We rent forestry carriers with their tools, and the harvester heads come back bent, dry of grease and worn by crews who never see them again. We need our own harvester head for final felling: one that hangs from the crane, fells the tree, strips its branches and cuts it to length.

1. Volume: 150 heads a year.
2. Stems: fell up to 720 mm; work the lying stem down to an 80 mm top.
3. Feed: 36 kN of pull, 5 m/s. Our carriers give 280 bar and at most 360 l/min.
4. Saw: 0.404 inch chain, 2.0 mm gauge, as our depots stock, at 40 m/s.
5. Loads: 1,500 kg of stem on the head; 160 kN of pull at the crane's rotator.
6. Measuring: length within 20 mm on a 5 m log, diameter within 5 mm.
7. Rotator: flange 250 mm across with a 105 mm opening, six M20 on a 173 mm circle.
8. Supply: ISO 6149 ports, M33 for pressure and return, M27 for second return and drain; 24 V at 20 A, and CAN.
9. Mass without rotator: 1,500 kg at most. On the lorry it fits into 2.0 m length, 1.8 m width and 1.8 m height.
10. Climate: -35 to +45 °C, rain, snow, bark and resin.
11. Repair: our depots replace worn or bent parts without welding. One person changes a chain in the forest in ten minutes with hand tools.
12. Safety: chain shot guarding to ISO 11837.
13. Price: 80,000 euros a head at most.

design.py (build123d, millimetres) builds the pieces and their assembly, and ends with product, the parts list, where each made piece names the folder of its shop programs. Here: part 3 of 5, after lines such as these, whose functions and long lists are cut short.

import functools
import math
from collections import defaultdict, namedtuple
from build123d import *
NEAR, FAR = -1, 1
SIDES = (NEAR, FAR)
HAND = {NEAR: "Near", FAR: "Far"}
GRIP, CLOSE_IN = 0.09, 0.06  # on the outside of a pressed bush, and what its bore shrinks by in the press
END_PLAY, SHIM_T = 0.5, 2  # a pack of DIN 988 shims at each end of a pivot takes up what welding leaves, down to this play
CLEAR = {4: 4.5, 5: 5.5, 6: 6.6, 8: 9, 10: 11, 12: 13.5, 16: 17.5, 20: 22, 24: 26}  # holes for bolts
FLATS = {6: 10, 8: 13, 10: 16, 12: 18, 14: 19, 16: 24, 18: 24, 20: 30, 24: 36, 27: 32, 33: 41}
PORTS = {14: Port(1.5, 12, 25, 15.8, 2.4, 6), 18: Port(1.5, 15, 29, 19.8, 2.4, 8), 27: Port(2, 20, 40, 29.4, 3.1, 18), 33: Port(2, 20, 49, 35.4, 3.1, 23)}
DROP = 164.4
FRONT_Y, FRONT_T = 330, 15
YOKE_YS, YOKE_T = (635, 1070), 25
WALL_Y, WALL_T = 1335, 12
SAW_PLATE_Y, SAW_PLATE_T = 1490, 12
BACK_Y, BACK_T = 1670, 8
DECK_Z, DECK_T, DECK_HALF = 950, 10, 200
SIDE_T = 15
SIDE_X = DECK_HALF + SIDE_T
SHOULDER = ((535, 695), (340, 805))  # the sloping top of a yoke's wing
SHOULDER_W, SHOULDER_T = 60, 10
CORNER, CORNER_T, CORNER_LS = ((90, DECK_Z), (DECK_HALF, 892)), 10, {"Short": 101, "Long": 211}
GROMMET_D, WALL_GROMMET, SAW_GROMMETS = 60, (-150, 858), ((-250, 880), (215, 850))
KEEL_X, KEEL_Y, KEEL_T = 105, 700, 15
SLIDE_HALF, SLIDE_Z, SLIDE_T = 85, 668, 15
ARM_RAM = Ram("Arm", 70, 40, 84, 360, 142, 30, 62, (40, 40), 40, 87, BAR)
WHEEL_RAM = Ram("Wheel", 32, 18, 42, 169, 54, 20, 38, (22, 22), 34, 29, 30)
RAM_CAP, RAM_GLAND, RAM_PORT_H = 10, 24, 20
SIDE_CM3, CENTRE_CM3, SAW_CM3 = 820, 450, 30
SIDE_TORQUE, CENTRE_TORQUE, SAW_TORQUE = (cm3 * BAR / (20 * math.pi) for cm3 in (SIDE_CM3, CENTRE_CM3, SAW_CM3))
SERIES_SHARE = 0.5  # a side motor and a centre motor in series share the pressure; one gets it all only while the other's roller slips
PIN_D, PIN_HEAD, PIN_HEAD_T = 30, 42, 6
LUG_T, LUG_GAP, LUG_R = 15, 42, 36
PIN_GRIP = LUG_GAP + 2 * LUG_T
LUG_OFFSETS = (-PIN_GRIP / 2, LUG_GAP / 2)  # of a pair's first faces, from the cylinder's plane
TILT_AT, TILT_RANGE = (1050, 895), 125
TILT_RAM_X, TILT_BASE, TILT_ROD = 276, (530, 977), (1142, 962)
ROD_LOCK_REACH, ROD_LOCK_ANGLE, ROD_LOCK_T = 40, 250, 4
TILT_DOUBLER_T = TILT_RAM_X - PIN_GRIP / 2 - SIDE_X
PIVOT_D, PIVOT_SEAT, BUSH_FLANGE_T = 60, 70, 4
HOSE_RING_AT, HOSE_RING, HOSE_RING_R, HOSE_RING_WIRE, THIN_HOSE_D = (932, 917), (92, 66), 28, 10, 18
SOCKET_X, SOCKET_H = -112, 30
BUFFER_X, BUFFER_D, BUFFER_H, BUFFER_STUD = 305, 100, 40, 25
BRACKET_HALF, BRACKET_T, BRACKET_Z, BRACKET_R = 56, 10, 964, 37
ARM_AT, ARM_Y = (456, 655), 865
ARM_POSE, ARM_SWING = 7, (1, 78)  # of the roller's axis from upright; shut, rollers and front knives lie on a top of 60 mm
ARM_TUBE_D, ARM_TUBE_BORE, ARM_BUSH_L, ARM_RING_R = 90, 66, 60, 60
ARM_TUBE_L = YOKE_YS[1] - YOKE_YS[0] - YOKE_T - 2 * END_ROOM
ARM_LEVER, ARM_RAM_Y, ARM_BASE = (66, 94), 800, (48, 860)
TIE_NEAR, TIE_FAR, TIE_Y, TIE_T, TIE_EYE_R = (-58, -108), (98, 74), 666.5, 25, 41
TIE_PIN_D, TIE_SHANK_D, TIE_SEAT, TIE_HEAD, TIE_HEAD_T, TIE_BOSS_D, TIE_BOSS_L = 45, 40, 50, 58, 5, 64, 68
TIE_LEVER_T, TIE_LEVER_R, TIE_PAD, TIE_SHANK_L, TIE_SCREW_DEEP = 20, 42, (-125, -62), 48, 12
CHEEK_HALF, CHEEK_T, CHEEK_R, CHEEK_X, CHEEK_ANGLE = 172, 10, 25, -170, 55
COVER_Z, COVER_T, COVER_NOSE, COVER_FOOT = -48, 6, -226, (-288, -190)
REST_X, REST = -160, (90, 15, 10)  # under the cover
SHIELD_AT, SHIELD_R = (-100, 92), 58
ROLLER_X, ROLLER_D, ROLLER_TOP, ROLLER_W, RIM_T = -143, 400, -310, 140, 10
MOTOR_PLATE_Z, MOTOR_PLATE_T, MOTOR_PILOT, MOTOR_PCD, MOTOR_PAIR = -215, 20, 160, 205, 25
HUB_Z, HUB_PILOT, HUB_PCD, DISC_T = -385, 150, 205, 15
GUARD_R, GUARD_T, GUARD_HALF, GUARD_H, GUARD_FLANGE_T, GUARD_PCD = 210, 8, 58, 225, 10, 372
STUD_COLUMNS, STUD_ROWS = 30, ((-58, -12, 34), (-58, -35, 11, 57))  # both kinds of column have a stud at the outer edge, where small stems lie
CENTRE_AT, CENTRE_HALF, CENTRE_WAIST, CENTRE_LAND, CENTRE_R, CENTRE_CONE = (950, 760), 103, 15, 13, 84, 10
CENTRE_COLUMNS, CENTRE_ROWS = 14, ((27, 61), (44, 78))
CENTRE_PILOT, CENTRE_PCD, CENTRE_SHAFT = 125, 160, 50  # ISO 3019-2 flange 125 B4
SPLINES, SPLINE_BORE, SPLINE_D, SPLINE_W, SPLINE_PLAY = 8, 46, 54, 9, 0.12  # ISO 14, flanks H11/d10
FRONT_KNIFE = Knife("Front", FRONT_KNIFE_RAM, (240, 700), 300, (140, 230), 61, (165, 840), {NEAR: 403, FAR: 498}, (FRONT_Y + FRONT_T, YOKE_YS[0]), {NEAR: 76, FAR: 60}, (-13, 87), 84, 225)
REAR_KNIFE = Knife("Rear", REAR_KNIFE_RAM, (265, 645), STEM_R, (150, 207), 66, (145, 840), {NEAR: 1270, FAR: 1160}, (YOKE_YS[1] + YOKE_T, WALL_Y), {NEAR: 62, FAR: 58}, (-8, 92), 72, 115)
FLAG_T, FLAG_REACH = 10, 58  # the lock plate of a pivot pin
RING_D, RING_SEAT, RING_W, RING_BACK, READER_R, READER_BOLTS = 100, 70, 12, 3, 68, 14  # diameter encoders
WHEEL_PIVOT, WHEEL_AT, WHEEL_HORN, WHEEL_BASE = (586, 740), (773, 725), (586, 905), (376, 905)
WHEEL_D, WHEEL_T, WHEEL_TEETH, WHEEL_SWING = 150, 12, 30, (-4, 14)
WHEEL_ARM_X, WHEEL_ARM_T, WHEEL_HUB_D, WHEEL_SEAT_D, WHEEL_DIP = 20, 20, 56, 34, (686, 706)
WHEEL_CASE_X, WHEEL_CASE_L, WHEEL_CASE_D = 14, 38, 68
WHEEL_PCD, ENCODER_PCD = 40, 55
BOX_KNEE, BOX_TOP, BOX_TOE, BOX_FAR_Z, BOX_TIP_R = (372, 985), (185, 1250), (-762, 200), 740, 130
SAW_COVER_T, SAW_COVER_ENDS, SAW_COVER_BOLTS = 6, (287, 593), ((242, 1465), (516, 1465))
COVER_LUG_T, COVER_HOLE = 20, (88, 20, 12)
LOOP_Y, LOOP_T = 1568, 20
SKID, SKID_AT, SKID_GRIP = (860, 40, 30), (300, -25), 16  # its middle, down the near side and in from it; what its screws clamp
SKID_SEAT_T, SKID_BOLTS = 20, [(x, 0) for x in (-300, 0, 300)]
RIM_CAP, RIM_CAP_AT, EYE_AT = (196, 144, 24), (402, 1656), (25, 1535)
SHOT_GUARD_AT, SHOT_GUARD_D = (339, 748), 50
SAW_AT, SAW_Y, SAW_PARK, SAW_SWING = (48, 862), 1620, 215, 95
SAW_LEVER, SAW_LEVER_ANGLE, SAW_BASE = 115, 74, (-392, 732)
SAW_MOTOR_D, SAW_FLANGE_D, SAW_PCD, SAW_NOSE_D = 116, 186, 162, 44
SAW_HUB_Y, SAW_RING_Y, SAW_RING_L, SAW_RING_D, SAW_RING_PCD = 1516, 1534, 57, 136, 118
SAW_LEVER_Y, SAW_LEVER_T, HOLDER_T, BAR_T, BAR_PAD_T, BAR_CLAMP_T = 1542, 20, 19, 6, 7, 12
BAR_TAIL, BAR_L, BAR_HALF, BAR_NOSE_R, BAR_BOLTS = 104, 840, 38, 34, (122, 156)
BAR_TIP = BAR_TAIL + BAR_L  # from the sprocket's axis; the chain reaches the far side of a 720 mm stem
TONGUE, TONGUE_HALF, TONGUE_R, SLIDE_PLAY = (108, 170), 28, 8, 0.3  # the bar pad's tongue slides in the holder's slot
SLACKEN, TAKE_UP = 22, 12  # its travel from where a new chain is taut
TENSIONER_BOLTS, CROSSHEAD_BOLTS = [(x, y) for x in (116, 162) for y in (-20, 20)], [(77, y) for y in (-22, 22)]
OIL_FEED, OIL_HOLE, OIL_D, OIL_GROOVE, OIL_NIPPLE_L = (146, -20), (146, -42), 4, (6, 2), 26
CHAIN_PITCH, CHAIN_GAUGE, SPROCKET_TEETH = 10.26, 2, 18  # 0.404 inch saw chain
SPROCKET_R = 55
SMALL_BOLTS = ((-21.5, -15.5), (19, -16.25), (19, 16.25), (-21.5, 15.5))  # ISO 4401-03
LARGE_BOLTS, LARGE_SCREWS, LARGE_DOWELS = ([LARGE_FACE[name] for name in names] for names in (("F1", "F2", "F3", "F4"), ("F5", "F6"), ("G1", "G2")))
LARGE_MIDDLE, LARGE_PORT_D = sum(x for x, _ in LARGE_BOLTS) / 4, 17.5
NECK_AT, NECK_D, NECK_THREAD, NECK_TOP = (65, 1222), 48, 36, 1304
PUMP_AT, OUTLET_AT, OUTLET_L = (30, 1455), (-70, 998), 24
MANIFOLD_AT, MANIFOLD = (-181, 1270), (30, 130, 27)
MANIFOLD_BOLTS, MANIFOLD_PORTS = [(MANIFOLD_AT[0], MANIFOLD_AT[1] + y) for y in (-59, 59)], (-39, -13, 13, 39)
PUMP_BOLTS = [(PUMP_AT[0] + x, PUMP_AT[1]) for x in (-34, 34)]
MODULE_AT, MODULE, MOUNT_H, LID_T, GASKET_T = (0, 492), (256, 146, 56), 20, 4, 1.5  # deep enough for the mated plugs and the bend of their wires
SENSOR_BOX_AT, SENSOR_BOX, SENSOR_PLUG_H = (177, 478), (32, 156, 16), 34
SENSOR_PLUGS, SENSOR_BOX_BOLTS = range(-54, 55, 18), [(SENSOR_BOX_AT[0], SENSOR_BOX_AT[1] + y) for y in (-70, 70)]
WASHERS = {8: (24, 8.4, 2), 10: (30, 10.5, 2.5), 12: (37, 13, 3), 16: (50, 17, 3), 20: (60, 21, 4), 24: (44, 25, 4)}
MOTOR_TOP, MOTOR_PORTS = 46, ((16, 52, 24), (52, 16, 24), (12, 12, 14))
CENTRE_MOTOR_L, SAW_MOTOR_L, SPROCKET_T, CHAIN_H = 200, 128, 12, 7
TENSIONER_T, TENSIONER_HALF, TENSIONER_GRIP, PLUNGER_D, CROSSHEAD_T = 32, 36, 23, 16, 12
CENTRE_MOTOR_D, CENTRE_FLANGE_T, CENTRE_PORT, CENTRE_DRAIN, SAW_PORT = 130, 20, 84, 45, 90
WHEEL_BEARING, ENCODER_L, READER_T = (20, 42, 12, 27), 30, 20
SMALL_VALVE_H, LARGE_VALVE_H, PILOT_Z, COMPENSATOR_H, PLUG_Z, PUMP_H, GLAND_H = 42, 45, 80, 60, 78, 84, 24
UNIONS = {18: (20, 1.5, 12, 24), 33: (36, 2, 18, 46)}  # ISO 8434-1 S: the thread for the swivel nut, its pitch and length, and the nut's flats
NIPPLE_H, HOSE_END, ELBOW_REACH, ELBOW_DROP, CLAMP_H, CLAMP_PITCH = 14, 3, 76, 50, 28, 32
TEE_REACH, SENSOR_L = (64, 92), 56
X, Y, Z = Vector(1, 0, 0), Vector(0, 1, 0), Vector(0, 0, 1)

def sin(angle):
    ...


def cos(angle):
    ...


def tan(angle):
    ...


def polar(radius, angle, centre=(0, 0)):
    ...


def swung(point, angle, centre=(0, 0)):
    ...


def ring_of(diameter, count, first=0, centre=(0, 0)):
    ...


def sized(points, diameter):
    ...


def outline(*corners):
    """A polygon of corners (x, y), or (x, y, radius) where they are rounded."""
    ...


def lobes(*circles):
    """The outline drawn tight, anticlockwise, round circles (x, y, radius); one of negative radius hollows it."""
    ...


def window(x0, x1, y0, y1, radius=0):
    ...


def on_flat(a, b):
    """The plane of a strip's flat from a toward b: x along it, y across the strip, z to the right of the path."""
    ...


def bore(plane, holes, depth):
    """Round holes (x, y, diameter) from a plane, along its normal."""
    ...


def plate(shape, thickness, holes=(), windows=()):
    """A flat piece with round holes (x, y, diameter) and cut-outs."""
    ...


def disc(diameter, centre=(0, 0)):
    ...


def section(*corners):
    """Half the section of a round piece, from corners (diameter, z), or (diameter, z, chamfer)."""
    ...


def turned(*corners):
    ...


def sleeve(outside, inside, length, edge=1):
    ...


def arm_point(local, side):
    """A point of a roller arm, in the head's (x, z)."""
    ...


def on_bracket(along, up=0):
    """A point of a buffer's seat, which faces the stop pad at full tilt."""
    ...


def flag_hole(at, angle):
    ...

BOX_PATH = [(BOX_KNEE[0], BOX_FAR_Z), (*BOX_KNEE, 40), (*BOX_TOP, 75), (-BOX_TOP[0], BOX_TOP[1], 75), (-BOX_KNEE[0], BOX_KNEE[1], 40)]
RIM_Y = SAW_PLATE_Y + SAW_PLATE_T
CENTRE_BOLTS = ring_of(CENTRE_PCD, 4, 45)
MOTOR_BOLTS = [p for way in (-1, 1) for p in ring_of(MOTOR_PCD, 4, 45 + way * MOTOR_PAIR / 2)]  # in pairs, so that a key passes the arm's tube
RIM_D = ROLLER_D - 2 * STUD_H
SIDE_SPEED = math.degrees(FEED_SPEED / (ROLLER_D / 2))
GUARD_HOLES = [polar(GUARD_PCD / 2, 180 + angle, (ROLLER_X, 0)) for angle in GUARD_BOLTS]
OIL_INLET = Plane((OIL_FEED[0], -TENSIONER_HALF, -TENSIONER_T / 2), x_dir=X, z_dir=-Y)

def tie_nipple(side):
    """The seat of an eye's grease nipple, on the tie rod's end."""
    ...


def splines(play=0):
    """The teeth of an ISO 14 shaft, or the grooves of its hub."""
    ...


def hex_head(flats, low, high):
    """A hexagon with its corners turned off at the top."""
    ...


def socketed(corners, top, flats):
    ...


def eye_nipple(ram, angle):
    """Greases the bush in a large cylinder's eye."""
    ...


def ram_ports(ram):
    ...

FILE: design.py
def make_barrel(ram):
    """The base pin lies along y, and the rod leaves along z."""
    end = ram.closed - ram.neck
    floor, gland = ram.foot + RAM_CAP, end - RAM_GLAND
    with BuildPart() as barrel:
        revolve(section((0, ram.foot), (ram.tube, ram.foot, 3), (ram.tube, end, 3), (ram.rod + 0.1, end), (ram.rod + 0.1, gland), (ram.bore, gland), (ram.bore, floor), (0, floor)), Axis.Z)
        extrude(Plane.XZ * window(-ram.eye / 2, ram.eye / 2, 0, ram.foot + 4), ram.wide[0] / 2, both=True)
        extrude(Plane.XZ * disc(ram.eye), ram.wide[0] / 2, both=True)
        for z in ram_ports(ram):
            extrude(Plane.XY.offset(z - 9) * window(ram.bore / 2 + 1, ram.tube / 2 + RAM_PORT_H, -10, 10, 4), 18)
        eye_nipple(ram, -90)
        bore(Plane.XZ.offset(-ram.tube), [(0, 0, ram.pin + 0.05)], 2 * ram.tube)
    return barrel.part


def make_rod(ram):
    """Its pin lies along y, and the piston toward -z."""
    foot = ram.foot + RAM_CAP - ram.closed
    crown, collar = -ram.neck - RAM_GLAND - ram.stroke, 2 - ram.neck
    with BuildPart() as rod:
        revolve(section((0, foot), (ram.bore - 0.1, foot), (ram.bore - 0.1, crown), (ram.rod, crown), (ram.rod, collar, 1), (0, collar)), Axis.Z)
        extrude(Plane.XZ * disc(ram.eye), ram.wide[1] / 2, both=True)
        revolve(section((0, collar), (min(ram.rod - 2, ram.wide[1] - 1), collar), (min(ram.rod - 2, ram.wide[1] - 1), 0), (0, 0)), Axis.Z)
        eye_nipple(ram, 0)
        bore(Plane.XZ.offset(-ram.tube), [(0, 0, ram.pin + 0.05)], 2 * ram.tube)
    return rod.part


def make_side_motor():
    """A radial piston wheel motor; the origin is on its mounting face."""
    nose = HUB_Z - MOTOR_PLATE_Z + 28
    with BuildPart() as motor:
        revolve(section((0, MOTOR_TOP), (146, MOTOR_TOP, 8), (146, 18), (MOTOR_PILOT - 0.1, 18, 1), (MOTOR_PILOT - 0.1, 0), (250, 0, 3), (250, -32), (296, -32, 6), (296, -88, 6), (220, -100), (180, nose, 4), (90.1, nose), (90.1, -60), (0, -60)), Axis.Z)
        bore(Plane.XY, sized(MOTOR_BOLTS, 16), -30)
        for x, y, diameter in MOTOR_PORTS:
            with Locations((x, y, MOTOR_TOP)):
                add(hex_head(diameter + 4, 0, NIPPLE_H))
    return motor.part


def make_side_motor_hub():
    face = HUB_Z - MOTOR_PLATE_Z
    with BuildPart() as hub:
        revolve(section((0, -60), (90, -60), (90, face + 26), (240, face + 26, 2), (240, face, 1), (HUB_PILOT - 0.1, face), (HUB_PILOT - 0.1, face - DISC_T, 1), (0, face - DISC_T)), Axis.Z)
        bore(Plane.XY.offset(face), sized(ring_of(HUB_PCD, 8), 16), 26)
    return hub.part


def make_centre_motor():
    """An orbital motor with a square flange. A main port and a drain are in its end, and the other two on top."""
    with BuildPart() as motor:
        revolve(section((CENTRE_SHAFT + 0.1, -12), (CENTRE_PILOT - 0.1, -12, 1), (CENTRE_PILOT - 0.1, 0), (CENTRE_MOTOR_D, 0), (CENTRE_MOTOR_D, CENTRE_MOTOR_L, 8), (0, CENTRE_MOTOR_L), (0, 60), (70.1, 60), (70.1, 30), (CENTRE_SHAFT + 0.1, 30)), Axis.Z)
        add(plate(window(-75, 75, -75, 75, 22), CENTRE_FLANGE_T, [(0, 0, 60), *sized(CENTRE_BOLTS, CLEAR[12])]))
        extrude(Plane.XY.offset(CENTRE_MOTOR_L - 44) * window(-18, 18, 40, CENTRE_PORT + 16, 5), 36)
        with Locations(Plane((0, CENTRE_MOTOR_D / 2 - 2, CENTRE_DRAIN), z_dir=Y)):
            add(hex_head(18, 0, NIPPLE_H))
    return motor.part


def make_centre_motor_shaft():
    """Its collar locates the roller."""
    tip, collar = 25 - KEEL_X - KEEL_T, CENTRE_HALF + END_PLAY - KEEL_X - KEEL_T
    with BuildPart() as shaft:
        revolve(section((0, 60), (70, 60), (70, 30), (CENTRE_SHAFT, 30), (CENTRE_SHAFT, -12.5), (62, -12.5), (62, collar), (SPLINE_BORE - 0.03, collar), (SPLINE_BORE - 0.03, tip, 2), (0, tip)), Axis.Z)
        extrude([Pos(0, 0, collar) * tooth for tooth in splines(SPLINE_PLAY)], tip + 2 - collar)
    return shaft.part


def make_saw_motor():
    """An axial piston motor; the origin is on the saw plate's back, and z points to the sprocket."""
    flange, nose = SAW_HUB_Y - RIM_Y, SAW_RING_Y + SAW_RING_L - 1 - RIM_Y
    with BuildPart() as motor:
        revolve(section((0, -SAW_MOTOR_L), (SAW_MOTOR_D - 16, -SAW_MOTOR_L, 6), (SAW_MOTOR_D - 16, -80), (SAW_MOTOR_D, -70), (SAW_MOTOR_D, 0), (SAW_FLANGE_D, 0, 1), (SAW_FLANGE_D, flange, 1), (SAW_NOSE_D - 0.05, flange), (SAW_NOSE_D - 0.05, nose, 1), (25.1, nose), (25.1, 0), (0, 0)), Axis.Z)
        bore(Plane.XY, sized(ring_of(SAW_PCD, 4, 45), CLEAR[12]), flange)
        extrude(Plane.XY.offset(-SAW_PORT - 20) * window(-55, 55, -18, 18, 4), 40)
    return motor.part


def make_saw_motor_shaft():
    seat = SAW_Y - SPROCKET_T / 2 - RIM_Y
    with BuildPart() as shaft:
        revolve(section((0, 0), (25, 0), (25, seat - 16), (32, seat - 16), (32, seat), (24.97, seat), (24.97, seat + SPROCKET_T - 0.2), (0, seat + SPROCKET_T - 0.2)), Axis.Z)
        extrude(Plane.XY.offset(seat) * window(0, 15.5, -3.98, 3.98), SPROCKET_T - 0.2)
        bore(Plane.XY.offset(seat + SPROCKET_T), [(0, 0, 10)], -24)
    return shaft.part


def make_sprocket():
    """A rim sprocket: the chain's drive links drop into its pockets."""
    with BuildPart() as sprocket:
        add(plate(disc(2 * SPROCKET_R - 0.4), SPROCKET_T, [(0, 0, 25), *sized(ring_of(66, 6, 30), 14)], [window(0, 15.8, -4, 4)]))
        with PolarLocations(SPROCKET_R, SPROCKET_TEETH):
            with Locations((0, 0, SPROCKET_T / 2)):
                Box(18, 12, 2.4, mode=Mode.SUBTRACT)
    return sprocket.part


def chain_track(out=0):
    return lobes((0, 0, SPROCKET_R + out), (BAR_TIP - BAR_NOSE_R, 0, BAR_NOSE_R + out))


def make_saw_bar():
    with BuildPart() as bar:
        with BuildSketch():
            add(chain_track())
            add(outline((BAR_TAIL, -BAR_HALF, 8), (OIL_HOLE[0], -SPROCKET_R), (BAR_TIP + 1, -SPROCKET_R), (BAR_TIP + 1, SPROCKET_R), (OIL_HOLE[0], SPROCKET_R), (BAR_TAIL, BAR_HALF, 8)), mode=Mode.INTERSECT)
            add(lobes((0, 0, 8.1), (BAR_BOLTS[1], 0, 8.1)), mode=Mode.SUBTRACT)  # open to the tail, and seated on the outer bolt
        extrude(amount=BAR_T)
        bore(Plane.XY, [(*OIL_HOLE, 5)], BAR_T / 2)
        extrude(Plane.XY.offset((BAR_T - CHAIN_GAUGE) / 2 - 0.05) * (chain_track(1) - chain_track(-CHAIN_H - 1)), CHAIN_GAUGE + 0.1, mode=Mode.SUBTRACT)
    return bar.part


def make_saw_chain():
    """Its links are drawn as one band, with a cutter on every fourth"""
    path = chain_track(CHAIN_H - 1).outer_wire()
    count = round(path.length / (4 * CHAIN_PITCH))
    with BuildPart() as chain:
        with BuildSketch():
            add(chain_track(CHAIN_H))
            add([Plane(path @ (k / count), x_dir=path % (k / count), z_dir=Z) * outline((-9, 2), (-9, -4), (7, -7), (4, 2)) for k in range(count)])
            add(chain_track(), mode=Mode.SUBTRACT)
        extrude(amount=BAR_T)
        drive_links = (chain_track(1) - chain_track(-CHAIN_H)) & window(2 * SPROCKET_R, BAR_TIP + 2, -SPROCKET_R - 2, SPROCKET_R + 2)
        extrude(Plane.XY.offset((BAR_T - CHAIN_GAUGE) / 2) * drive_links, CHAIN_GAUGE)
    return chain.part

def make_chain_tensioner():
    """A block cylinder that is screwed to the bar pad's tongue and keeps it in the holder. The chain oil works it, and passes on to the bar."""
    back = Plane.XY.offset(-TENSIONER_T)
    with BuildPart() as body:
        extrude(window(TONGUE[0], TONGUE[1] + 6, -TENSIONER_HALF, TENSIONER_HALF, 4), -TENSIONER_T)
        bore(back, sized(TENSIONER_BOLTS, CLEAR[8]), TENSIONER_T)
        bore(back, sized(TENSIONER_BOLTS, 15), TENSIONER_T - TENSIONER_GRIP)
        bore(Plane((TONGUE[0], 0, -TENSIONER_T / 2), z_dir=X), [(0, 0, PLUNGER_D + 0.05)], TONGUE[1] - TONGUE[0])
        bore(Plane.XY, [(*OIL_FEED, OIL_D)], -TENSIONER_T / 2 - OIL_D / 2)
        bore(OIL_INLET, [(0, 0, 8)], -12)
        bore(OIL_INLET, [(0, 0, OIL_D)], -TENSIONER_HALF - OIL_FEED[1])
    return body.part


def make_tensioner_plunger():
    """Its crosshead is screwed to the bar holder."""
    (x, y), low = CROSSHEAD_BOLTS[1], -TENSIONER_T / 2 - SLIDE_PLAY
    with BuildPart() as plunger:
        extrude(window(x - 7, x + 7, -y - 8, y + 8, 3), -CROSSHEAD_T)
        extrude(window(x - 7, x + 7, -12, 12), low - PLUNGER_D / 2 - 2)
        extrude(Plane((x, 0, low), z_dir=X) * disc(PLUNGER_D), TONGUE[1] - SLACKEN - 1 - x)
        bore(Plane.XY, sized(CROSSHEAD_BOLTS, CLEAR[6]), -CROSSHEAD_T)
    return plunger.part


def make_oil_nipple():
    """A hose tail for the chain oil."""
    with BuildPart() as nipple:
        revolve(section((0, -10), (8, -10, 0.6), (8, OIL_NIPPLE_L, 1), (0, OIL_NIPPLE_L)), Axis.Z)
        add(hex_head(13, 0, 6))
        bore(Plane.XY.offset(-10), [(0, 0, 4)], OIL_NIPPLE_L + 10)
    return nipple.part


def make_bearing_ring(bearing, outer):
    inside, outside, width, split = bearing
    return sleeve(outside, split + 0.1, width, 0.3) if outer else sleeve(split, inside, width, 0.3)


def make_wheel_bush():
    return sleeve(WHEEL_SEAT_D + GRIP / 2, PIN_D, LUG_GAP - 2, 0.5)


def make_tie_bush():
    """ISO 3547; its hole lies under the grease nipple."""
    with BuildPart() as bush_part:
        add(sleeve(TIE_SEAT + GRIP / 2, TIE_PIN_D, TIE_T, 0.5))
        bore(Plane((0, 0, TIE_T / 2), z_dir=X), [(0, 0, 5)], TIE_SEAT)
    return bush_part.part


def make_encoder_rotor():
    """Screws into the axle and clamps the bearing's inner ring."""
    with BuildPart() as rotor:
        add(hex_head(22, 2, 10))
        revolve(section((0, 2), (26, 2), (26, 0), (8, 0), (8, -14, 0.6), (0, -14)), Axis.Z)
    return rotor.part


def make_length_encoder():
    with BuildPart() as case:
        revolve(section((37, 0), (WHEEL_CASE_D, 0, 1), (WHEEL_CASE_D, 8, 1), (44, 8), (44, ENCODER_L, 2), (0, ENCODER_L), (0, 11), (37, 11)), Axis.Z)
        bore(Plane.XY, sized(ring_of(ENCODER_PCD, 3), CLEAR[5]), 8)
    return case.part


def make_encoder_ring():
    return sleeve(RING_D, RING_SEAT, RING_W, 0.5)


def make_encoder_reader():
    return plate(window(-14, READER_R - RING_D / 2 - 1, -22, 22, 3), READER_T, [(0, y, CLEAR[5]) for y in (-READER_BOLTS, READER_BOLTS)])


def make_home_switch():
    """An M18 inductive switch; its lock nut lies on the saw plate's front."""
    reach = SAW_RING_Y + SAW_RING_L - TENSIONER_T - 4 - SAW_PLATE_Y
    with BuildPart() as switch:
        revolve(section((0, 30), (12, 30), (12, 16), (18, 16), (18, -reach, 1), (0, -reach)), Axis.Z)
        add(hex_head(24, 0, 5))
    return switch.part


def make_small_valve():
    """ISO 4401-03, with a solenoid and its plug at each end."""
    with BuildPart() as valve:
        add(plate(window(-34, 34, -23, 23, 2), SMALL_VALVE_H, sized(SMALL_BOLTS, CLEAR[5])))
        for side in SIDES:
            add(Plane((side * 34, 0, 24), z_dir=side * X) * turned((0, 0), (44, 0, 2), (44, 56, 3), (26, 56), (26, 70, 2), (0, 70)))
            extrude(Plane.XY.offset(40) * window(side * 46, side * 74, -14, 14, 3), PLUG_Z - 40)
    return valve.part


def large_face(height):
    """A body on the ISO 4401-07 face, with its two locating pins."""
    with BuildPart() as body:
        add(plate(window(LARGE_MIDDLE - 62, LARGE_MIDDLE + 62, -46, 46, 4), height, sized(LARGE_BOLTS, CLEAR[10]) + sized(LARGE_SCREWS, CLEAR[6])))
        extrude([disc(3, at) for at in LARGE_DOWELS], -4)
    return body.part


def make_large_valve():
    """With its pilot valve on top."""
    with BuildPart() as valve:
        add(large_face(LARGE_VALVE_H))
        extrude(Plane.XY.offset(8) * window(LARGE_MIDDLE - 98, LARGE_MIDDLE + 98, -24, 24, 6), PILOT_Z - 8)
        with Locations((LARGE_MIDDLE, 0, PILOT_Z)):
            add(make_small_valve())
    return valve.part


def make_saw_compensator():
    """Lies under the saw's valve, and keeps the motor from overspeeding whatever the pump and the controller do."""
    with BuildPart() as sandwich:
        add(large_face(COMPENSATOR_H))
        bore(Plane.XY.offset(COMPENSATOR_H), sized(LARGE_DOWELS, 4), -8)
        add(Plane((LARGE_MIDDLE + 62, 0, COMPENSATOR_H / 2), z_dir=X) * hex_head(36, 0, 30))
    return sandwich.part


def fitting(thread, *above):
    """An ISO 6149-2 stud and its hexagon, with the section that stands on them. The origin is on the spot face; the O-ring is left undrawn"""
    length = PORTS[thread].length
    with BuildPart() as piece:
        add(hex_head(FLATS[thread], 0, thread // 2))
        revolve(section((0, 0), (thread, 0), (thread, 2 - length, 1), (0, 2 - length)), Axis.Z)
        revolve(section((0, 1), *above, (0, above[-1][1])), Axis.Z)
    return piece.part


def make_port_plug(thread):
    length = PORTS[thread].length
    return socketed(((0, 4), (thread + 5, 4, 0.5), (thread + 5, 0), (thread, 0), (thread, 2 - length, 1), (0, 2 - length)), 4, thread // 2 - 1)


def make_capped_union(thread):
    """Takes a crane line; capped for transport."""
    with BuildPart() as union:
        add(fitting(thread, (thread + 3, 1), (thread + 3, 1.5 * thread, 2)))
        add(hex_head(FLATS[thread], 0.8 * thread, 1.35 * thread))
        bore(Plane.XY.offset(-thread), [(0, 0, PORTS[thread].bore)], 2.2 * thread)
    return union.part


def make_hose_end(thread):
    """A stud with a swivel nut and the hose's crimped ferrule."""
    with BuildPart() as end:
        add(fitting(thread, (thread - 2, 1), (thread - 2, 1.4 * thread), (thread + 9, 1.4 * thread, 2), (thread + 9, HOSE_END * thread, 2)))
        add(hex_head(FLATS[thread], 0.65 * thread, 1.25 * thread))
        bore(Plane.XY.offset(-thread), [(0, 0, PORTS[thread].bore)], (HOSE_END + 1) * thread)
    return end.part


def union_tip(thread):
    return thread // 2 + UNIONS[thread][2]


def make_stud_union(thread):
    """Straight, so that it screws in between its neighbours."""
    size = UNIONS[thread][0]
    with BuildPart() as union:
        add(fitting(thread, (size, 1), (size, union_tip(thread), 1)))
        bore(Plane.XY.offset(-thread), [(0, 0, PORTS[thread].bore)], thread + union_tip(thread))
    return union.part


def branched(thread, reaches):
    """Its ferrules point to +x, and stay so while the swivel nut is screwed on to the stud union; the origin is the union's."""
    (size, _, length, flats), tip, passage = UNIONS[thread], union_tip(thread), PORTS[thread].bore
    with BuildPart() as piece:
        add(hex_head(flats, tip - length + 3, tip + 8))
        revolve(section((0, tip), (thread, tip), (thread, max(reaches) + thread / 2 + 3, 3), (0, max(reaches) + thread / 2 + 3)), Axis.Z)
        for reach in reaches:
            add(Plane((0, 0, reach), z_dir=X) * turned((0, 0), (thread - 4, 0), (thread - 4, 18), (thread + 4, 18, 1), (thread + 4, ELBOW_DROP, 1), (0, ELBOW_DROP)))
            bore(Plane((0, 0, reach), z_dir=X), [(0, 0, passage)], ELBOW_DROP)
        bore(Plane.XY, [(0, 0, size)], tip)
        bore(Plane.XY, [(0, 0, passage + 2)], max(reaches) + thread / 2 - 2)
    return piece.part


def make_hose_elbow(thread):
    return branched(thread, [ELBOW_REACH])


def make_hose_tee(thread):
    return branched(thread, TEE_REACH)


def make_pressure_sensor():
    return fitting(14, (18, 1), (18, 44, 1), (12, 44), (12, SENSOR_L))


def make_cable_socket():
    """The end of the head's cable, which the crane's plugs into; for transport it is parked on an M12 stud."""
    with BuildPart() as socket:
        revolve(section((0, -12), (12, -12, 1), (12, 0), (28, 0), (28, SOCKET_H, 2), (0, SOCKET_H)), Axis.Z)
        add(hex_head(30, 0, 10))
    return socket.part


def make_grease_nipple():
    """DIN 71412 A"""
    with BuildPart() as nipple:
        revolve(section((0, -5.5), (6, -5.5, 0.5), (6, 3), (4.8, 5), (4.8, 6.5), (6.5, 8), (4, 10.5), (0, 10.5)), Axis.Z)
        add(hex_head(7, 0, 3))
    return nipple.part


def make_buffer():
    """Rubber between two steel plates, on an M16 stud; drawn as one piece"""
    return turned((0, -BUFFER_STUD), (16, -BUFFER_STUD, 1), (16, 0), (BUFFER_D, 0), (BUFFER_D, 4), (BUFFER_D - 6, 6), (BUFFER_D - 6, BUFFER_H - 10), (BUFFER_D, BUFFER_H - 8), (BUFFER_D, BUFFER_H, 2), (0, BUFFER_H))


def make_rubber_mount():
    return turned((0, -10), (6, -10, 0.5), (6, 0), (20, 0), (20, MOUNT_H), (6, MOUNT_H), (6, MOUNT_H - 7), (0, MOUNT_H - 7))


def make_hose_clamp():
    """DIN 3015-3; the hoses run along x."""
    with BuildPart() as clamp:
        add(plate(window(-15, 15, -30, 30, 3), CLAMP_H, [(0, 0, CLEAR[8])]))
        bore(Plane.YZ.offset(-15), [(y, CLAMP_H / 2, THIN_HOSE_D + 1) for y in (-CLAMP_PITCH / 2, CLAMP_PITCH / 2)], 30)
    return clamp.part


def make_filler_cap():
    return turned((0, -16), (NECK_THREAD, -16, 1), (NECK_THREAD, 0), (NECK_D + 6, 0, 1), (NECK_D + 6, 14, 3), (0, 14))


def make_oil_pump():
    with BuildPart() as pump:
        add(plate(window(-44, 44, -20, 20, 6), 5, [(x - PUMP_AT[0], 0, CLEAR[6]) for x, _ in PUMP_BOLTS]))
        revolve(section((0, 0), (40, 0), (40, 40), (46, 40), (46, PUMP_H, 3), (0, PUMP_H)), Axis.Z)
    return pump.part


def make_drain_manifold():
    width, length, height = MANIFOLD
    with BuildPart() as manifold:
        add(plate(window(-width / 2, width / 2, -length / 2, length / 2), height, [(0, y - MANIFOLD_AT[1], CLEAR[6]) for _, y in MANIFOLD_BOLTS]))
        with Locations(*((0, y, height) for y in MANIFOLD_PORTS)):
            add(hex_head(22, 0, NIPPLE_H))
    return manifold.part


def make_cable_gland():
    with BuildPart() as gland:
        revolve(section((13, -LID_T - 4), (20, -LID_T - 4, 0.5), (20, 0), (22, 0), (22, GLAND_H, 3), (13, GLAND_H)), Axis.Z)
        extrude(outline(*ring_of(24 / cos(30), 6)) - disc(20), 5)
    return gland.part


def make_vent():
    """A membrane plug that evens out the module's pressure."""
    with BuildPart() as vent:
        revolve(section((0, -LID_T - 2), (12, -LID_T - 2, 0.5), (12, 0), (16, 0), (16, 8, 1), (0, 8)), Axis.Z)
        add(hex_head(17, 0, 4))
    return vent.part


def make_sensor_box():
    """Drawn with the plugs of the loom and the six sensors in its sockets."""
    width, length, height = SENSOR_BOX
    with BuildPart() as box:
        add(plate(window(-width / 2, width / 2, -length / 2, length / 2, 6), height, [(0, y - SENSOR_BOX_AT[1], CLEAR[6]) for _, y in SENSOR_BOX_BOLTS]))
        with Locations(*((0, y, height) for y in SENSOR_PLUGS)):
            add(turned((0, 0), (15, 0), (15, 12, 1), (13, 12), (13, SENSOR_PLUG_H, 1), (0, SENSOR_PLUG_H)))
    return box.part


def make_grommet():
    lip, inside = GROMMET_D + 4, GROMMET_D - 10
    return turned((inside, -3, 2), (lip, -3, 0.5), (lip, 0), (GROMMET_D, 0), (GROMMET_D, WALL_T), (lip, WALL_T), (lip, WALL_T + 3, 1.5), (inside, WALL_T + 3, 2))


def make_safety_chain():
    """Hangs from the top of its first link, which lies in the xz plane. The links are drawn as one piece"""
    wire, pitch, r = 6, 32, 8
    side = (pitch + wire) / 2 - r
    with BuildPart() as link:
        with BuildLine(Plane.XZ):
            Line((-r, 0), (-r, side))
            ThreePointArc((-r, side), (0, side + r), (r, side))
            Line((r, side), (r, -side))
            ThreePointArc((r, -side), (0, -side - r), (-r, -side))
            Line((-r, -side), (-r, 0))
        with BuildSketch():
            with Locations((-r, 0)):
                Circle(wire / 2)
        sweep()
    with BuildPart() as chain:
        for k in range(4):
            add(Location((0, 0, -pitch / 2 - k * (pitch + 0.5)), (0, 0, 90 * k)) * link.part)
    return chain.part


# Where every copy sits, what it moves with, and the order in which it goes on

PLACES, BODIES = defaultdict(list), defaultdict(list)
JOINS, JOINTS, LOOPS, DRIVES, RAMS = [], [], [], [], {}
LOCK = ", thread lock"
AWAY = 900  # far enough to leave a weldment


class Bench:
    """Pieces that go together one after another, in coordinates of their own."""

    def __init__(self, body, at=Location()):
        self.body, self.at, self.steps = body, at, []

    def copy(self, name, place, body=None):
        PLACES[name].append(Pos(0, 0, -DROP) * self.at * place)
        BODIES[body or self.body].append(f"{name}-{len(PLACES[name])}")
        return BODIES[body or self.body][-1]

    def step(self, copies, *moves):
        """The moves lead from the place outward; a unit vector is a free way."""
        path = [(self.at * Pos(move * (AWAY if move.length < 1.5 else 1))).position - self.at.position for move in moves]
        self.steps.append({"put": copies, "path": [listed(move) for move in path]} if path else {"put": copies})

    def put(self, name, place, *moves, to=None, by="weld", body=None):
        copy = self.copy(name, place, body)
        self.step([copy], *moves)
        JOINS.extend([copy, other, by] for other in ([to] if isinstance(to, str) else to or []))
        return copy

    def screws(self, name, place, points=((0, 0),), washer=None, then=None, body=None, locked=True):
        """Screws into the face under a place, on washers if their size is given. All have a locking patch, but for long ones and the bar's."""
        out = Plane(place).z_dir
        if washer:
            self.step([self.copy(f"Washer M{washer}", place * Pos(*p), body) for p in points], *([out * 8, *then] if then else [out]))
            place = place * Pos(0, 0, WASHERS[washer][2])
        length = int(name.split("x")[-1])
        self.step([self.copy(name + LOCK * locked, place * Pos(*p), body) for p in points], *([out * (length + 2), *then] if then else [out]))

    def take(self, name, other, *moves):
        """Fits what was built on another bench."""
        self.steps.append({"group": name, "steps": other.steps})
        self.step([f"@{name}"], *moves)


def listed(vector):
    return [round(value, 3) for value in vector]


def spot(point):
    return listed(Vector(point) - Z * DROP)


def across(y, x=0, z=0, turn=0):
    """The place of a plate drawn in (x, z), by its rear face."""
    return Plane((x, y, z), x_dir=X, z_dir=-Y).location * Rot(0, 0, turn)


def along(x, y=0, z=0):
    """The place of a plate drawn in (y, z), by its near face."""
    return Plane((x, y, z), x_dir=Y, z_dir=X).location


def facing(at, way, x_dir=None):
    return Plane(at, x_dir=x_dir or (Y if abs(way.X) > 0.5 else X), z_dir=way).location


def lying(at, x_dir, y_dir, up, thickness):
    """The place of a flat plate on a face that looks up."""
    normal = x_dir.cross(y_dir)
    return Plane(Vector(at) + (up * thickness if normal.dot(up) < 0 else Vector()), x_dir=x_dir, z_dir=normal).location


def turned_to(side):
    """Turns a near piece round for the far side."""
    return Rot(0, 0, 90 + 90 * side)


def hinge(name, on, at, axis, span=None, **words):
    JOINTS.append({"name": name, "type": "hinge", "on": on, "moves": name, "at": spot(at), "axis": listed(axis), **({"range": list(span)} if span else {}), **words})


def drive(joint, by, peak, speed, share=0.8):
    """Rated at a share of the full pressure."""
    DRIVES.append({"joint": joint, "by": by, "rated": round(share * peak), "peak": round(peak), "speed": speed})


def cylinder(bench, ram, name, base_body, base, end_body, end, pin_axis, ports):
    """A cylinder between two pins, with its joints. Gives its two copies."""
    base, end = Vector(base), Vector(end)
    way, length = (end - base).normalized(), (end - base).length
    outward = pin_axis.cross(way)
    RAMS[name] = ram, Plane(base, x_dir=outward * math.copysign(1, outward.dot(ports)), z_dir=way)
    place = bench.at.inverse() * RAMS[name][1].location
    copies = [bench.copy(f"{ram.name} cylinder barrel", place, f"{name} barrel"), bench.copy(f"{ram.name} cylinder rod", place * Pos(0, 0, length), f"{name} rod")]
    hinge(f"{name} barrel", base_body, base, pin_axis)
    JOINTS.append({"name": f"{name} rod", "type": "slide", "on": f"{name} barrel", "moves": f"{name} rod", "at": spot(end), "axis": listed(way), "range": [round(ram.closed - length, 1), round(ram.closed + ram.stroke - length, 1)]})
    LOOPS.append({"between": [f"{name} rod", end_body], "at": spot(end), "axis": listed(pin_axis)})
    return copies


def moment(ram, base, pivot, pin, span, pulls=False):
    """The least moment, N m, of a cylinder whose rod's pin turns about a pivot from one end of a span to the other."""
    ends = [Vector(*swung(pin, angle, pivot)) for angle in span]
    lever = min(abs((end - Vector(*pivot)).cross((end - Vector(*base)).normalized()).Z) for end in ends)
    return ram.bar / 10 * math.pi * (ram.bore ** 2 - pulls * ram.rod ** 2) / 4 * lever / 1000


def cylinder_pin(bench, seat, *moves, then=None, body=None, name="Cylinder pin", length=PIN_GRIP):
    """A headed pin whose head lies on a seat, its flat toward the stop; a washer and bolt hold its other end."""
    way = Plane(seat).z_dir
    bench.put(name, seat, *(moves or [way]), body=body)
    bench.screws("Bolt M12x25", facing(seat.position - way * length, -way), washer=12, then=then, body=body)


def rod_pin(bench, seat, then=None, body=None):
    """A pin that goes in and is locked from one side, by a plate that points along the seat's x."""
    way = Plane(seat).z_dir
    for name in ("Rod pin", "Rod lock plate"):
        bench.put(name, seat, *([way * 80, *then] if then else [way]), body=body)
    for bolt, x in (("Bolt M12x25", 0), ("Bolt M8x20", ROD_LOCK_REACH)):
        bench.screws(bolt, seat * Pos(x, 0, ROD_LOCK_T), then=then, body=body)


def pin_stop(bench, seat, lug):
    bench.put("Pin stop", seat, Plane(seat).z_dir * 10, Plane(seat).x_dir * -1, to=lug)


def shims(bench, size, x, ys, z, way):
    """A pack against each of the plates whose faces are ys."""
    bench.step([bench.copy(f"Shim pack {size}", across(y, x, z)) for y in (ys[0] + SHIM_T, ys[1])], way)


def pivot(bench, name, x, y, z, angle, room=None, washer=None):
    """A pivot pin, put in from the front and held by its lock plate; from below, where the room in front is short."""
    bench.put(name, across(y, x, z), *([-Y * room, -Z] if room else [-Y]))
    bench.put("Lock plate", across(y, x, z, angle), *([-Y * room, -Z] if room else [-Y]))
    for bolt, at, size in (("Bolt M20x45", (x, z), washer), ("Bolt M12x25", flag_hole((x, z), angle), None)):
        bench.screws(bolt, across(y - FLAG_T, *at), washer=size, then=[-Y * 40, -Z] if room else None)


def bearing(bench, name, place, way, housing, shaft_body):
    """Presses a ball bearing into its housing. Gives the inner ring."""
    rings = [bench.copy(f"{name} bearing outer ring", place), bench.copy(f"{name} bearing inner ring", place, shaft_body)]
    bench.step(rings, way)
    JOINS.append([rings[0], housing, "press"])
    return rings[1]


def grease_nipple(bench, tube_place, diameter, z):
    seat = tube_place * facing((diameter / 2, 0, z), X)
    bench.put("Grease nipple", seat, Plane(seat).z_dir)


def arm_base_seat(side):
    return facing((side * ARM_BASE[0], ARM_RAM_Y + PIN_GRIP / 2, ARM_BASE[1]), Y, Z)


def knife_base_seat(knife, side):
    """On the lug that is nearer to a cross plate, through which the pin goes in."""
    way = side * Y * (1 if knife is FRONT_KNIFE else -1)
    return facing(Vector(-side * knife.base[0], knife.planes[side], knife.base[1]) + way * PIN_GRIP / 2, way, Z)


WHEEL_SEAT = facing((WHEEL_ARM_X + WHEEL_ARM_T / 2 - PIN_GRIP / 2, *WHEEL_PIVOT), -X, Z)


def weld_frame():
    b = Bench("frame")
    deck = b.put("Deck", Pos(0, 0, DECK_Z))
    front = b.put("Front plate", across(FRONT_Y + FRONT_T), -Z, to=deck)
    yokes = [b.put(name, across(y + YOKE_T), -Z, to=deck) for name, y in zip(("Front yoke", "Rear yoke"), YOKE_YS)]
    wall = b.put("Motor wall", across(WALL_Y + WALL_T), -Z, to=deck)
    keels = [b.put("Keel", along(x), -Z, to=[deck, yokes[1]]) for x in (-KEEL_X - KEEL_T, KEEL_X)]
    lugs = [b.put("Arm ram lug", across(ARM_RAM_Y + offset + LUG_T), -Z, to=[deck, *keels]) for offset in LUG_OFFSETS]
    for side in SIDES:
        pin_stop(b, arm_base_seat(side), lugs[1])
    lugs = [b.put("Wheel lug", along(WHEEL_ARM_X + WHEEL_ARM_T / 2 + offset), -Z, to=yokes[0]) for offset in LUG_OFFSETS]
    pin_stop(b, WHEEL_SEAT, lugs[0])
    corners = defaultdict(list)
    for knife, cross_plate, y, way in ((FRONT_KNIFE, front, FRONT_Y + FRONT_T, Y), (REAR_KNIFE, wall, WALL_Y, -Y)):
        for side, length in zip(SIDES, CORNER_LS):  # a knife's cylinder stands on the other side of the frame
            inner, outer = (Vector(-side * x, y, z) for x, z in CORNER)
            slope = (outer - inner).normalized()
            corners[-side].append(b.put(f"{length} corner strip", lying(inner, slope, way, slope.cross(Y) * side, CORNER_T), -Z, to=[deck, cross_plate]))
            lugs = [b.put(f"{knife.name} ram lug", Pos(0, knife.planes[side] + offset + LUG_T / 2, 0) * turned_to(side) * across(LUG_T / 2), -Z, to=corners[-side][-1]) for offset in LUG_OFFSETS]
            pin_stop(b, knife_base_seat(knife, side), lugs[side * way.Y > 0])
    b.put("Wheel ram lug", along(WHEEL_ARM_X), -Z, to=deck)
    b.put("Front slide plate", Pos(0, 0, SLIDE_Z), -Z, to=[front, yokes[0]])
    b.put("Rear slide plate", Pos(0, 0, SLIDE_Z), -Z, to=[yokes[1], wall])
    saw_plate = b.put("Saw plate", across(RIM_Y), Y, to=deck)
    for side in SIDES:
        side_plate = b.put("Side plate", along(side * (DECK_HALF + SIDE_T / 2) - SIDE_T / 2), Z, to=[deck, *yokes, wall, saw_plate, *corners[side]])
        slope = Vector(side * (SHOULDER[1][0] - SHOULDER[0][0]), 0, SHOULDER[1][1] - SHOULDER[0][1]).normalized()
        up = Y.cross(slope) * side
        for yoke_copy, y, way in zip(yokes, (YOKE_YS[0] + YOKE_T, YOKE_YS[1]), (-Y, Y)):
            b.put("Shoulder", lying((side * SHOULDER[0][0], y, SHOULDER[0][1]), slope, way, up, SHOULDER_T), side * X, to=yoke_copy)
        boss = b.put("Tilt boss", facing((side * DECK_HALF, *TILT_AT), side * X), side * X, to=side_plate)
        doubler = b.put("Tilt doubler", along(side * (SIDE_X + TILT_DOUBLER_T / 2) - TILT_DOUBLER_T / 2), side * X, to=[side_plate, boss])
        for offset, seats in zip(LUG_OFFSETS, ([boss, doubler], boss)):
            b.put("Tilt lug", along(side * (TILT_RAM_X + offset + LUG_T / 2) - LUG_T / 2), side * X, to=seats)
        b.put("Tail lug", along(side * (DECK_HALF + SIDE_T / 2) - SIDE_T / 2), Z, to=saw_plate)
        bracket = b.put("Buffer bracket", along(side * BUFFER_X - BRACKET_HALF), side * X, to=saw_plate)
        b.put("Weld nut", buffer_seat(side) * Pos(0, 0, -BRACKET_T) * Rot(180, 0, 0), side * X, to=bracket)
        b.put("Bracket cheek", along(side * (BUFFER_X + BRACKET_HALF - BRACKET_T / 2) - BRACKET_T / 2), side * X, to=[bracket, saw_plate])
    b.put("Saw ram post", facing((SAW_BASE[0], RIM_Y, SAW_BASE[1]), Y), Y, to=saw_plate)
    top_rim = b.put("Top rim", across(BACK_Y), Y, to=saw_plate)
    side_rim = b.put("Side rim", across(BACK_Y), Y, to=[saw_plate, top_rim])
    guard = b.put("Shot guard", across(BACK_Y, *SHOT_GUARD_AT), Y, to=saw_plate)
    back = b.put("Back plate", across(BACK_Y + BACK_T), Y, to=[top_rim, side_rim, guard])
    b.put("Motor box end", across(SAW_PLATE_Y), -X, to=[wall, saw_plate])
    b.put("Nose loop", across(LOOP_Y + LOOP_T), -X, to=side_rim)
    out, down = Plane(flank(0)).z_dir, Plane(flank(0)).x_dir
    b.put("Rim cap", flank(RIM_CAP_AT[1]) * Pos(RIM_CAP_AT[0], 0, RIM_CAP[2]), out, to=side_rim)
    b.put("Lifting eye", lying((flank(EYE_AT[1]) * Pos(EYE_AT[0], 0)).position, Y, out, down, 15), out, to=top_rim)
    for point in SKID_BOLTS:
        b.put("Skid seat", skid_place() * Pos(*point), Y, to=back)
    for (s, _), level in zip(SAW_COVER_BOLTS, (0, -SAW_COVER_T)):
        b.put("Cover lug", flank(SAW_PLATE_Y) * Pos(s, 0, level - COVER_LUG_T), out, to=saw_plate)
    return b


def buffer_seat(side):
    return facing((side * BUFFER_X, *on_bracket(0)), Vector(0, *on_bracket(0, 1)) - Vector(0, *on_bracket(0)))


def flank(y):
    """The saw box's near side at y: x down it from the knee, y forward, z outward."""
    return across(y) * on_flat(BOX_PATH[4], BOX_TOE).location


def skid_place():
    """On the back plate: x down the near side, z to the rear."""
    place = flank(BACK_Y + BACK_T) * Pos(SKID_AT[0], 0, SKID_AT[1])
    return facing(place.position, Y, Plane(place).x_dir)


def arm_place(side):
    return Pos(side * ARM_AT[0], ARM_Y, ARM_AT[1]) * turned_to(side) * Rot(0, -ARM_POSE, 0)


def motor_seat(side):
    """In the arm: the ports lie under the cover's notch."""
    return Pos(ROLLER_X, 0, MOTOR_PLATE_Z) * Rot(0, 0, 0 if side == NEAR else -90)


def build_side_roller(side):
    b = Bench(f"{HAND[side].lower()} roller", arm_place(side) * Pos(ROLLER_X, 0, ROLLER_TOP - ROLLER_W / 2))
    rim = b.put("Roller rim", Pos(0, 0, -ROLLER_W / 2))
    b.put("Roller disc", Pos(0, 0, HUB_Z - DISC_T - ROLLER_TOP + ROLLER_W / 2), -Z, to=rim)
    for column in range(STUD_COLUMNS):
        out = Vector(*polar(1, 360 * column / STUD_COLUMNS))
        studs = [b.copy("Stud", facing(out * RIM_D / 2 + Z * z, out, Z)) for z in STUD_ROWS[column % 2]]
        b.step(studs, out)
        JOINS.extend([stud, rim, "weld"] for stud in studs)
    return b


def arm_rod_seat(side):
    """In the arm: on the rear lug."""
    lever = Vector(ARM_LEVER[0], 0, ARM_LEVER[1])
    return facing(lever + Y * side * (ARM_Y - ARM_RAM_Y - PIN_GRIP / 2), -side * Y, -lever)


def build_arm(side):
    hand = HAND[side].lower()
    b = Bench(f"{hand} arm", arm_place(side))
    def local(y):
        return side * (ARM_Y - y)
    tube_place = across(ARM_TUBE_L / 2, turn=110)
    tube = b.put("Arm tube", tube_place)
    for offset in reversed(LUG_OFFSETS):
        b.put("Arm lug", across(local(ARM_RAM_Y + offset + LUG_T / 2) + LUG_T / 2), side * Y, to=tube)
    boss_y, inside = TIE_Y + TIE_T + END_PLAY, CHEEK_HALF - CHEEK_T
    holders = [b.put("Tie lever", across(inside), Y, to=tube)] if side == FAR else []
    cheeks = [b.put(name, across(way * inside), way * Y, to=tube) for name, way in (("Left cheek", -1), ("Right cheek", 1))]
    holders = holders or [b.put("Tie pad", across(LUG_T - inside), Y * 30, -Z, to=cheeks[0]), cheeks[0]]
    walls = [*cheeks, *holders[:side == NEAR]]
    wall = b.put("Arm wall", along(-CHEEK_T / 2), -Z, to=walls)
    floor = b.put("Motor plate", Pos(0, 0, MOTOR_PLATE_Z), -Z, to=[wall, *walls])
    b.put("Cover post", across(12.5), Z, to=floor)
    x, z = TIE_FAR if side == FAR else TIE_NEAR
    b.put("Tie boss", facing((x, local(boss_y), z), -side * Y), side * Y, to=holders)
    for way, cheek_copy in zip(SIDES, cheeks):
        b.put("Cover rest", Pos(REST_X, way * (inside - REST[1] / 2), COVER_Z - REST[2]), Z, to=cheek_copy)
    for way in SIDES:
        b.put("Arm bush", facing((0, way * ARM_TUBE_L / 2, 0), way * Y), way * Y, to=tube, by="press")
    grease_nipple(b, tube_place, ARM_TUBE_D, ARM_TUBE_L / 2)
    seat = Pos(ROLLER_X, 0, MOTOR_PLATE_Z)
    motor = [b.copy("Side motor", motor_seat(side)), b.copy("Side motor hub", seat, f"{hand} roller")]
    b.step(motor, -Z)
    for point in MOTOR_BOLTS:
        b.screws("Cap screw M16x45", seat * Pos(*point, MOTOR_PLATE_T), then=[-X * 20, Z] if point[0] > 60 else None)
    guard = Bench(b.body, b.at * seat * Rot(0, 0, 180) * Pos(0, 0, -GUARD_FLANGE_T))
    guard.put("Roller guard", Location(), -Z, to=guard.put("Guard flange", Location()))
    b.take(f"{hand} guard", guard, -X)
    b.screws("Bolt M12x30", facing((0, 0, MOTOR_PLATE_Z - GUARD_FLANGE_T), -Z), GUARD_HOLES)
    b.take(f"{hand} roller", build_side_roller(side), -Z)
    b.screws("Bolt M16x40", facing((ROLLER_X, 0, HUB_Z - DISC_T), -Z), ring_of(HUB_PCD, 8), body=f"{hand} roller")
    hinge(f"{hand} arm", "frame", b.at.position, side * Y, (ARM_SWING[0] - ARM_POSE, ARM_SWING[1] - ARM_POSE))
    hinge(f"{hand} roller", f"{hand} arm", (b.at * seat).position, Plane(b.at).z_dir * -side)
    drive(f"{hand} roller", motor, SIDE_TORQUE, round(SIDE_SPEED), SERIES_SHARE)
    return b


def close_arm(head, side):
    hand = HAND[side]
    cover = Bench(f"{hand.lower()} arm", arm_place(side) * Pos(0, 0, COVER_Z))
    lid = cover.put(f"{hand} motor cover", Location())
    cover.put("Hose shield", Pos(SHIELD_AT[0], -side * SHIELD_AT[1], COVER_T) * Rot(0, 0, 100), Z, to=lid)
    slope = arm_place(side) * across(0) * on_flat((COVER_NOSE, COVER_Z), COVER_FOOT).location
    head.take(f"{hand.lower()} cover", cover, Plane(cover.at).z_dir * 30, Plane(slope).z_dir)
    head.screws("Bolt M12x25", slope * Pos(math.dist((COVER_NOSE, COVER_Z), COVER_FOOT) - 18, 0, COVER_T), body=cover.body)


def fit_arm_cylinders(head):
    for side in SIDES:
        name = f"{HAND[side].lower()} arm"
        x, z = arm_point(ARM_LEVER, side)
        base = Vector(side * ARM_BASE[0], ARM_RAM_Y, ARM_BASE[1])
        copies = cylinder(head, ARM_RAM, name, "frame", base, name, (x, ARM_RAM_Y, z), Y, Z)
        head.step(copies, RAMS[name][1].z_dir)
        cylinder_pin(head, arm_base_seat(side), Y * 85, -Z, then=[-Z])
        drive(name, copies, moment(ARM_RAM, (ARM_AT[0] - ARM_BASE[0], ARM_BASE[1] - ARM_AT[1]), (0, 0), ARM_LEVER, ARM_SWING), 70)


def centre_seat(side):
    return facing((side * (KEEL_X + KEEL_T), *CENTRE_AT), side * X, side * Y)

def fit_centre_roller(head):
    b = Bench("centre roller", facing((0, *CENTRE_AT), X))
    drum = b.put("Centre roller", Location())
    for column in range(CENTRE_COLUMNS):
        out = Vector(*polar(1, 360 * column / CENTRE_COLUMNS))
        for side in SIDES:
            normal = out * cos(CENTRE_CONE) - Z * side * sin(CENTRE_CONE)
            studs = [b.copy("Stud", facing(out * (CENTRE_R + (z - CENTRE_WAIST) * tan(CENTRE_CONE)) + Z * side * z, normal, Z.cross(out))) for z in CENTRE_ROWS[column % 2]]
            b.step(studs, normal)
            JOINS.extend([stud, drum, "weld"] for stud in studs)
    head.take("centre roller", b, -Z)
    for side in SIDES:
        seat = centre_seat(side)
        motor = [head.copy("Centre motor", seat), head.copy("Centre motor shaft", seat * Rot(0, 0, 90 - 90 * side), b.body)]
        head.step(motor, side * X * 97, -Z)
        head.screws("Cap screw M12x35", seat * Pos(0, 0, CENTRE_FLANGE_T), CENTRE_BOLTS)
    hinge(b.body, "frame", (0, *CENTRE_AT), X)
    drive(b.body, motor, 2 * CENTRE_TORQUE, round(SIDE_SPEED * SIDE_CM3 / CENTRE_CM3), SERIES_SHARE)


def fit_tie_rod(head):
    tie = Bench("tie rod", across(TIE_Y + TIE_T))
    rod = tie.put("Tie rod", Location())
    for side in SIDES:
        seat = tie_nipple(side)
        tie.put("Tie bush", Plane(seat.from_local_coords((0, 0, -TIE_EYE_R)) - Z * TIE_T / 2, x_dir=side * X, z_dir=Z).location, Z, to=rod, by="press")
        tie.put("Grease nipple", seat.location, side * X)
    head.take("tie rod", tie, X)


def fit_arms(head):
    """The tie rod goes on between the two."""
    ends = []
    for side, end, moves, then in ((NEAR, TIE_NEAR, (-Y * 85, -X), [-Y * 20, -X]), (FAR, TIE_FAR, (-Y * 112, -Z), [-Y * 50, -Z])):
        name, x = f"{HAND[side].lower()} arm", side * ARM_AT[0]
        head.take(name, build_arm(side), side * X)
        shims(head, PIVOT_D, x, (YOKE_YS[0] + YOKE_T, YOKE_YS[1]), ARM_AT[1], side * X)
        pivot(head, "Arm pin", x, YOKE_YS[0], ARM_AT[1], -90, washer=20)
        rear = facing((x, YOKE_YS[1] + YOKE_T, ARM_AT[1]), Y)
        head.put("Pin cap", rear, Y * 20, side * X)
        head.screws("Bolt M20x45", rear * Pos(0, 0, FLAG_T), then=[side * X])
        rod_pin(head, arm_place(side) * arm_rod_seat(side), [side * X], name)
        if side == NEAR:
            fit_tie_rod(head)
        x, z = arm_point(end, side)
        ends.append(Vector(x, TIE_Y - END_PLAY, z))
        head.put("Tie pin", facing(ends[-1], -Y), *moves, body=name)
        head.screws("Cap screw M12x80", facing(ends[-1] + Y * TIE_SCREW_DEEP, -Y), then=then, body=name, locked=False)
    hinge("tie rod", "near arm", ends[0], Y)
    LOOPS.append({"between": ["tie rod", "far arm"], "at": spot(ends[1]), "axis": listed(Y)})
    for side in SIDES:
        close_arm(head, side)


def fit_wheel_cylinder(head):
    x = WHEEL_ARM_X - WHEEL_RAM.wide[0] / 2 - 1
    copies = cylinder(head, WHEEL_RAM, "wheel arm", "frame", (x, *WHEEL_BASE), "wheel arm", (x, *WHEEL_HORN), X, Z)
    head.step(copies, -X * 40, -Z * 160, -X * 110, -Z)
    head.put("Wheel shoulder screw", facing((WHEEL_ARM_X, *WHEEL_BASE), -X), -X * 52, -Z * 150, -X * 80, -Z)
    drive("wheel arm", copies, moment(WHEEL_RAM, WHEEL_BASE, WHEEL_PIVOT, WHEEL_HORN, WHEEL_SWING), 60)


def fit_wheel(head):
    b, spin = Bench("wheel arm"), "measuring wheel"
    arm = b.put("Wheel arm", along(WHEEL_ARM_X))
    seat = along(WHEEL_ARM_X + WHEEL_ARM_T / 2 - LUG_GAP / 2 + 1, *WHEEL_PIVOT)
    b.put("Wheel bush", seat, X, to=b.put("Wheel hub", seat, X, to=arm), by="press")
    case = b.put("Wheel case", along(WHEEL_CASE_X, *WHEEL_AT), X, to=arm)
    end = along(WHEEL_CASE_X + WHEEL_CASE_L, *WHEEL_AT)
    near_ring = bearing(b, "Wheel", along(WHEEL_CASE_X, *WHEEL_AT), -X, case, spin)
    # The axle goes in while the far seat is empty, so that a tube through it backs the near inner ring
    axle = b.put("Wheel axle", along(0, *WHEEL_AT), -X, to=near_ring, by="press", body=spin)
    # The far bearing takes both its seats at once, under a flat ram on both rings, with case and axle each backed
    far_ring = bearing(b, "Wheel", end * Pos(0, 0, -WHEEL_BEARING[2]), X, case, spin)
    JOINS.append([axle, far_ring, "press"])
    b.put("Encoder rotor", end, X, body=spin)
    b.put("Length encoder", end, X)
    b.screws("Cap screw M5x16", end * Pos(0, 0, 8), ring_of(ENCODER_PCD, 3))
    b.put("Measuring wheel", along(-WHEEL_T / 2, *WHEEL_AT), -X, body=spin)
    b.screws("Cap screw M6x18", facing((-WHEEL_T / 2, *WHEEL_AT), -X), ring_of(WHEEL_PCD, 3), body=spin)
    head.take("wheel arm", b, -Z)
    cylinder_pin(head, WHEEL_SEAT, -X * 160, -Z, then=[X * 36, -Z])
    head.put("Wheel shoulder screw", facing((WHEEL_ARM_X, *WHEEL_HORN), -X), -X * 52, -Z * 150, -X * 80, -Z, body=b.body)
    hinge("wheel arm", "frame", (0, *WHEEL_PIVOT), X, WHEEL_SWING)
    hinge(spin, "wheel arm", (0, *WHEEL_AT), X)
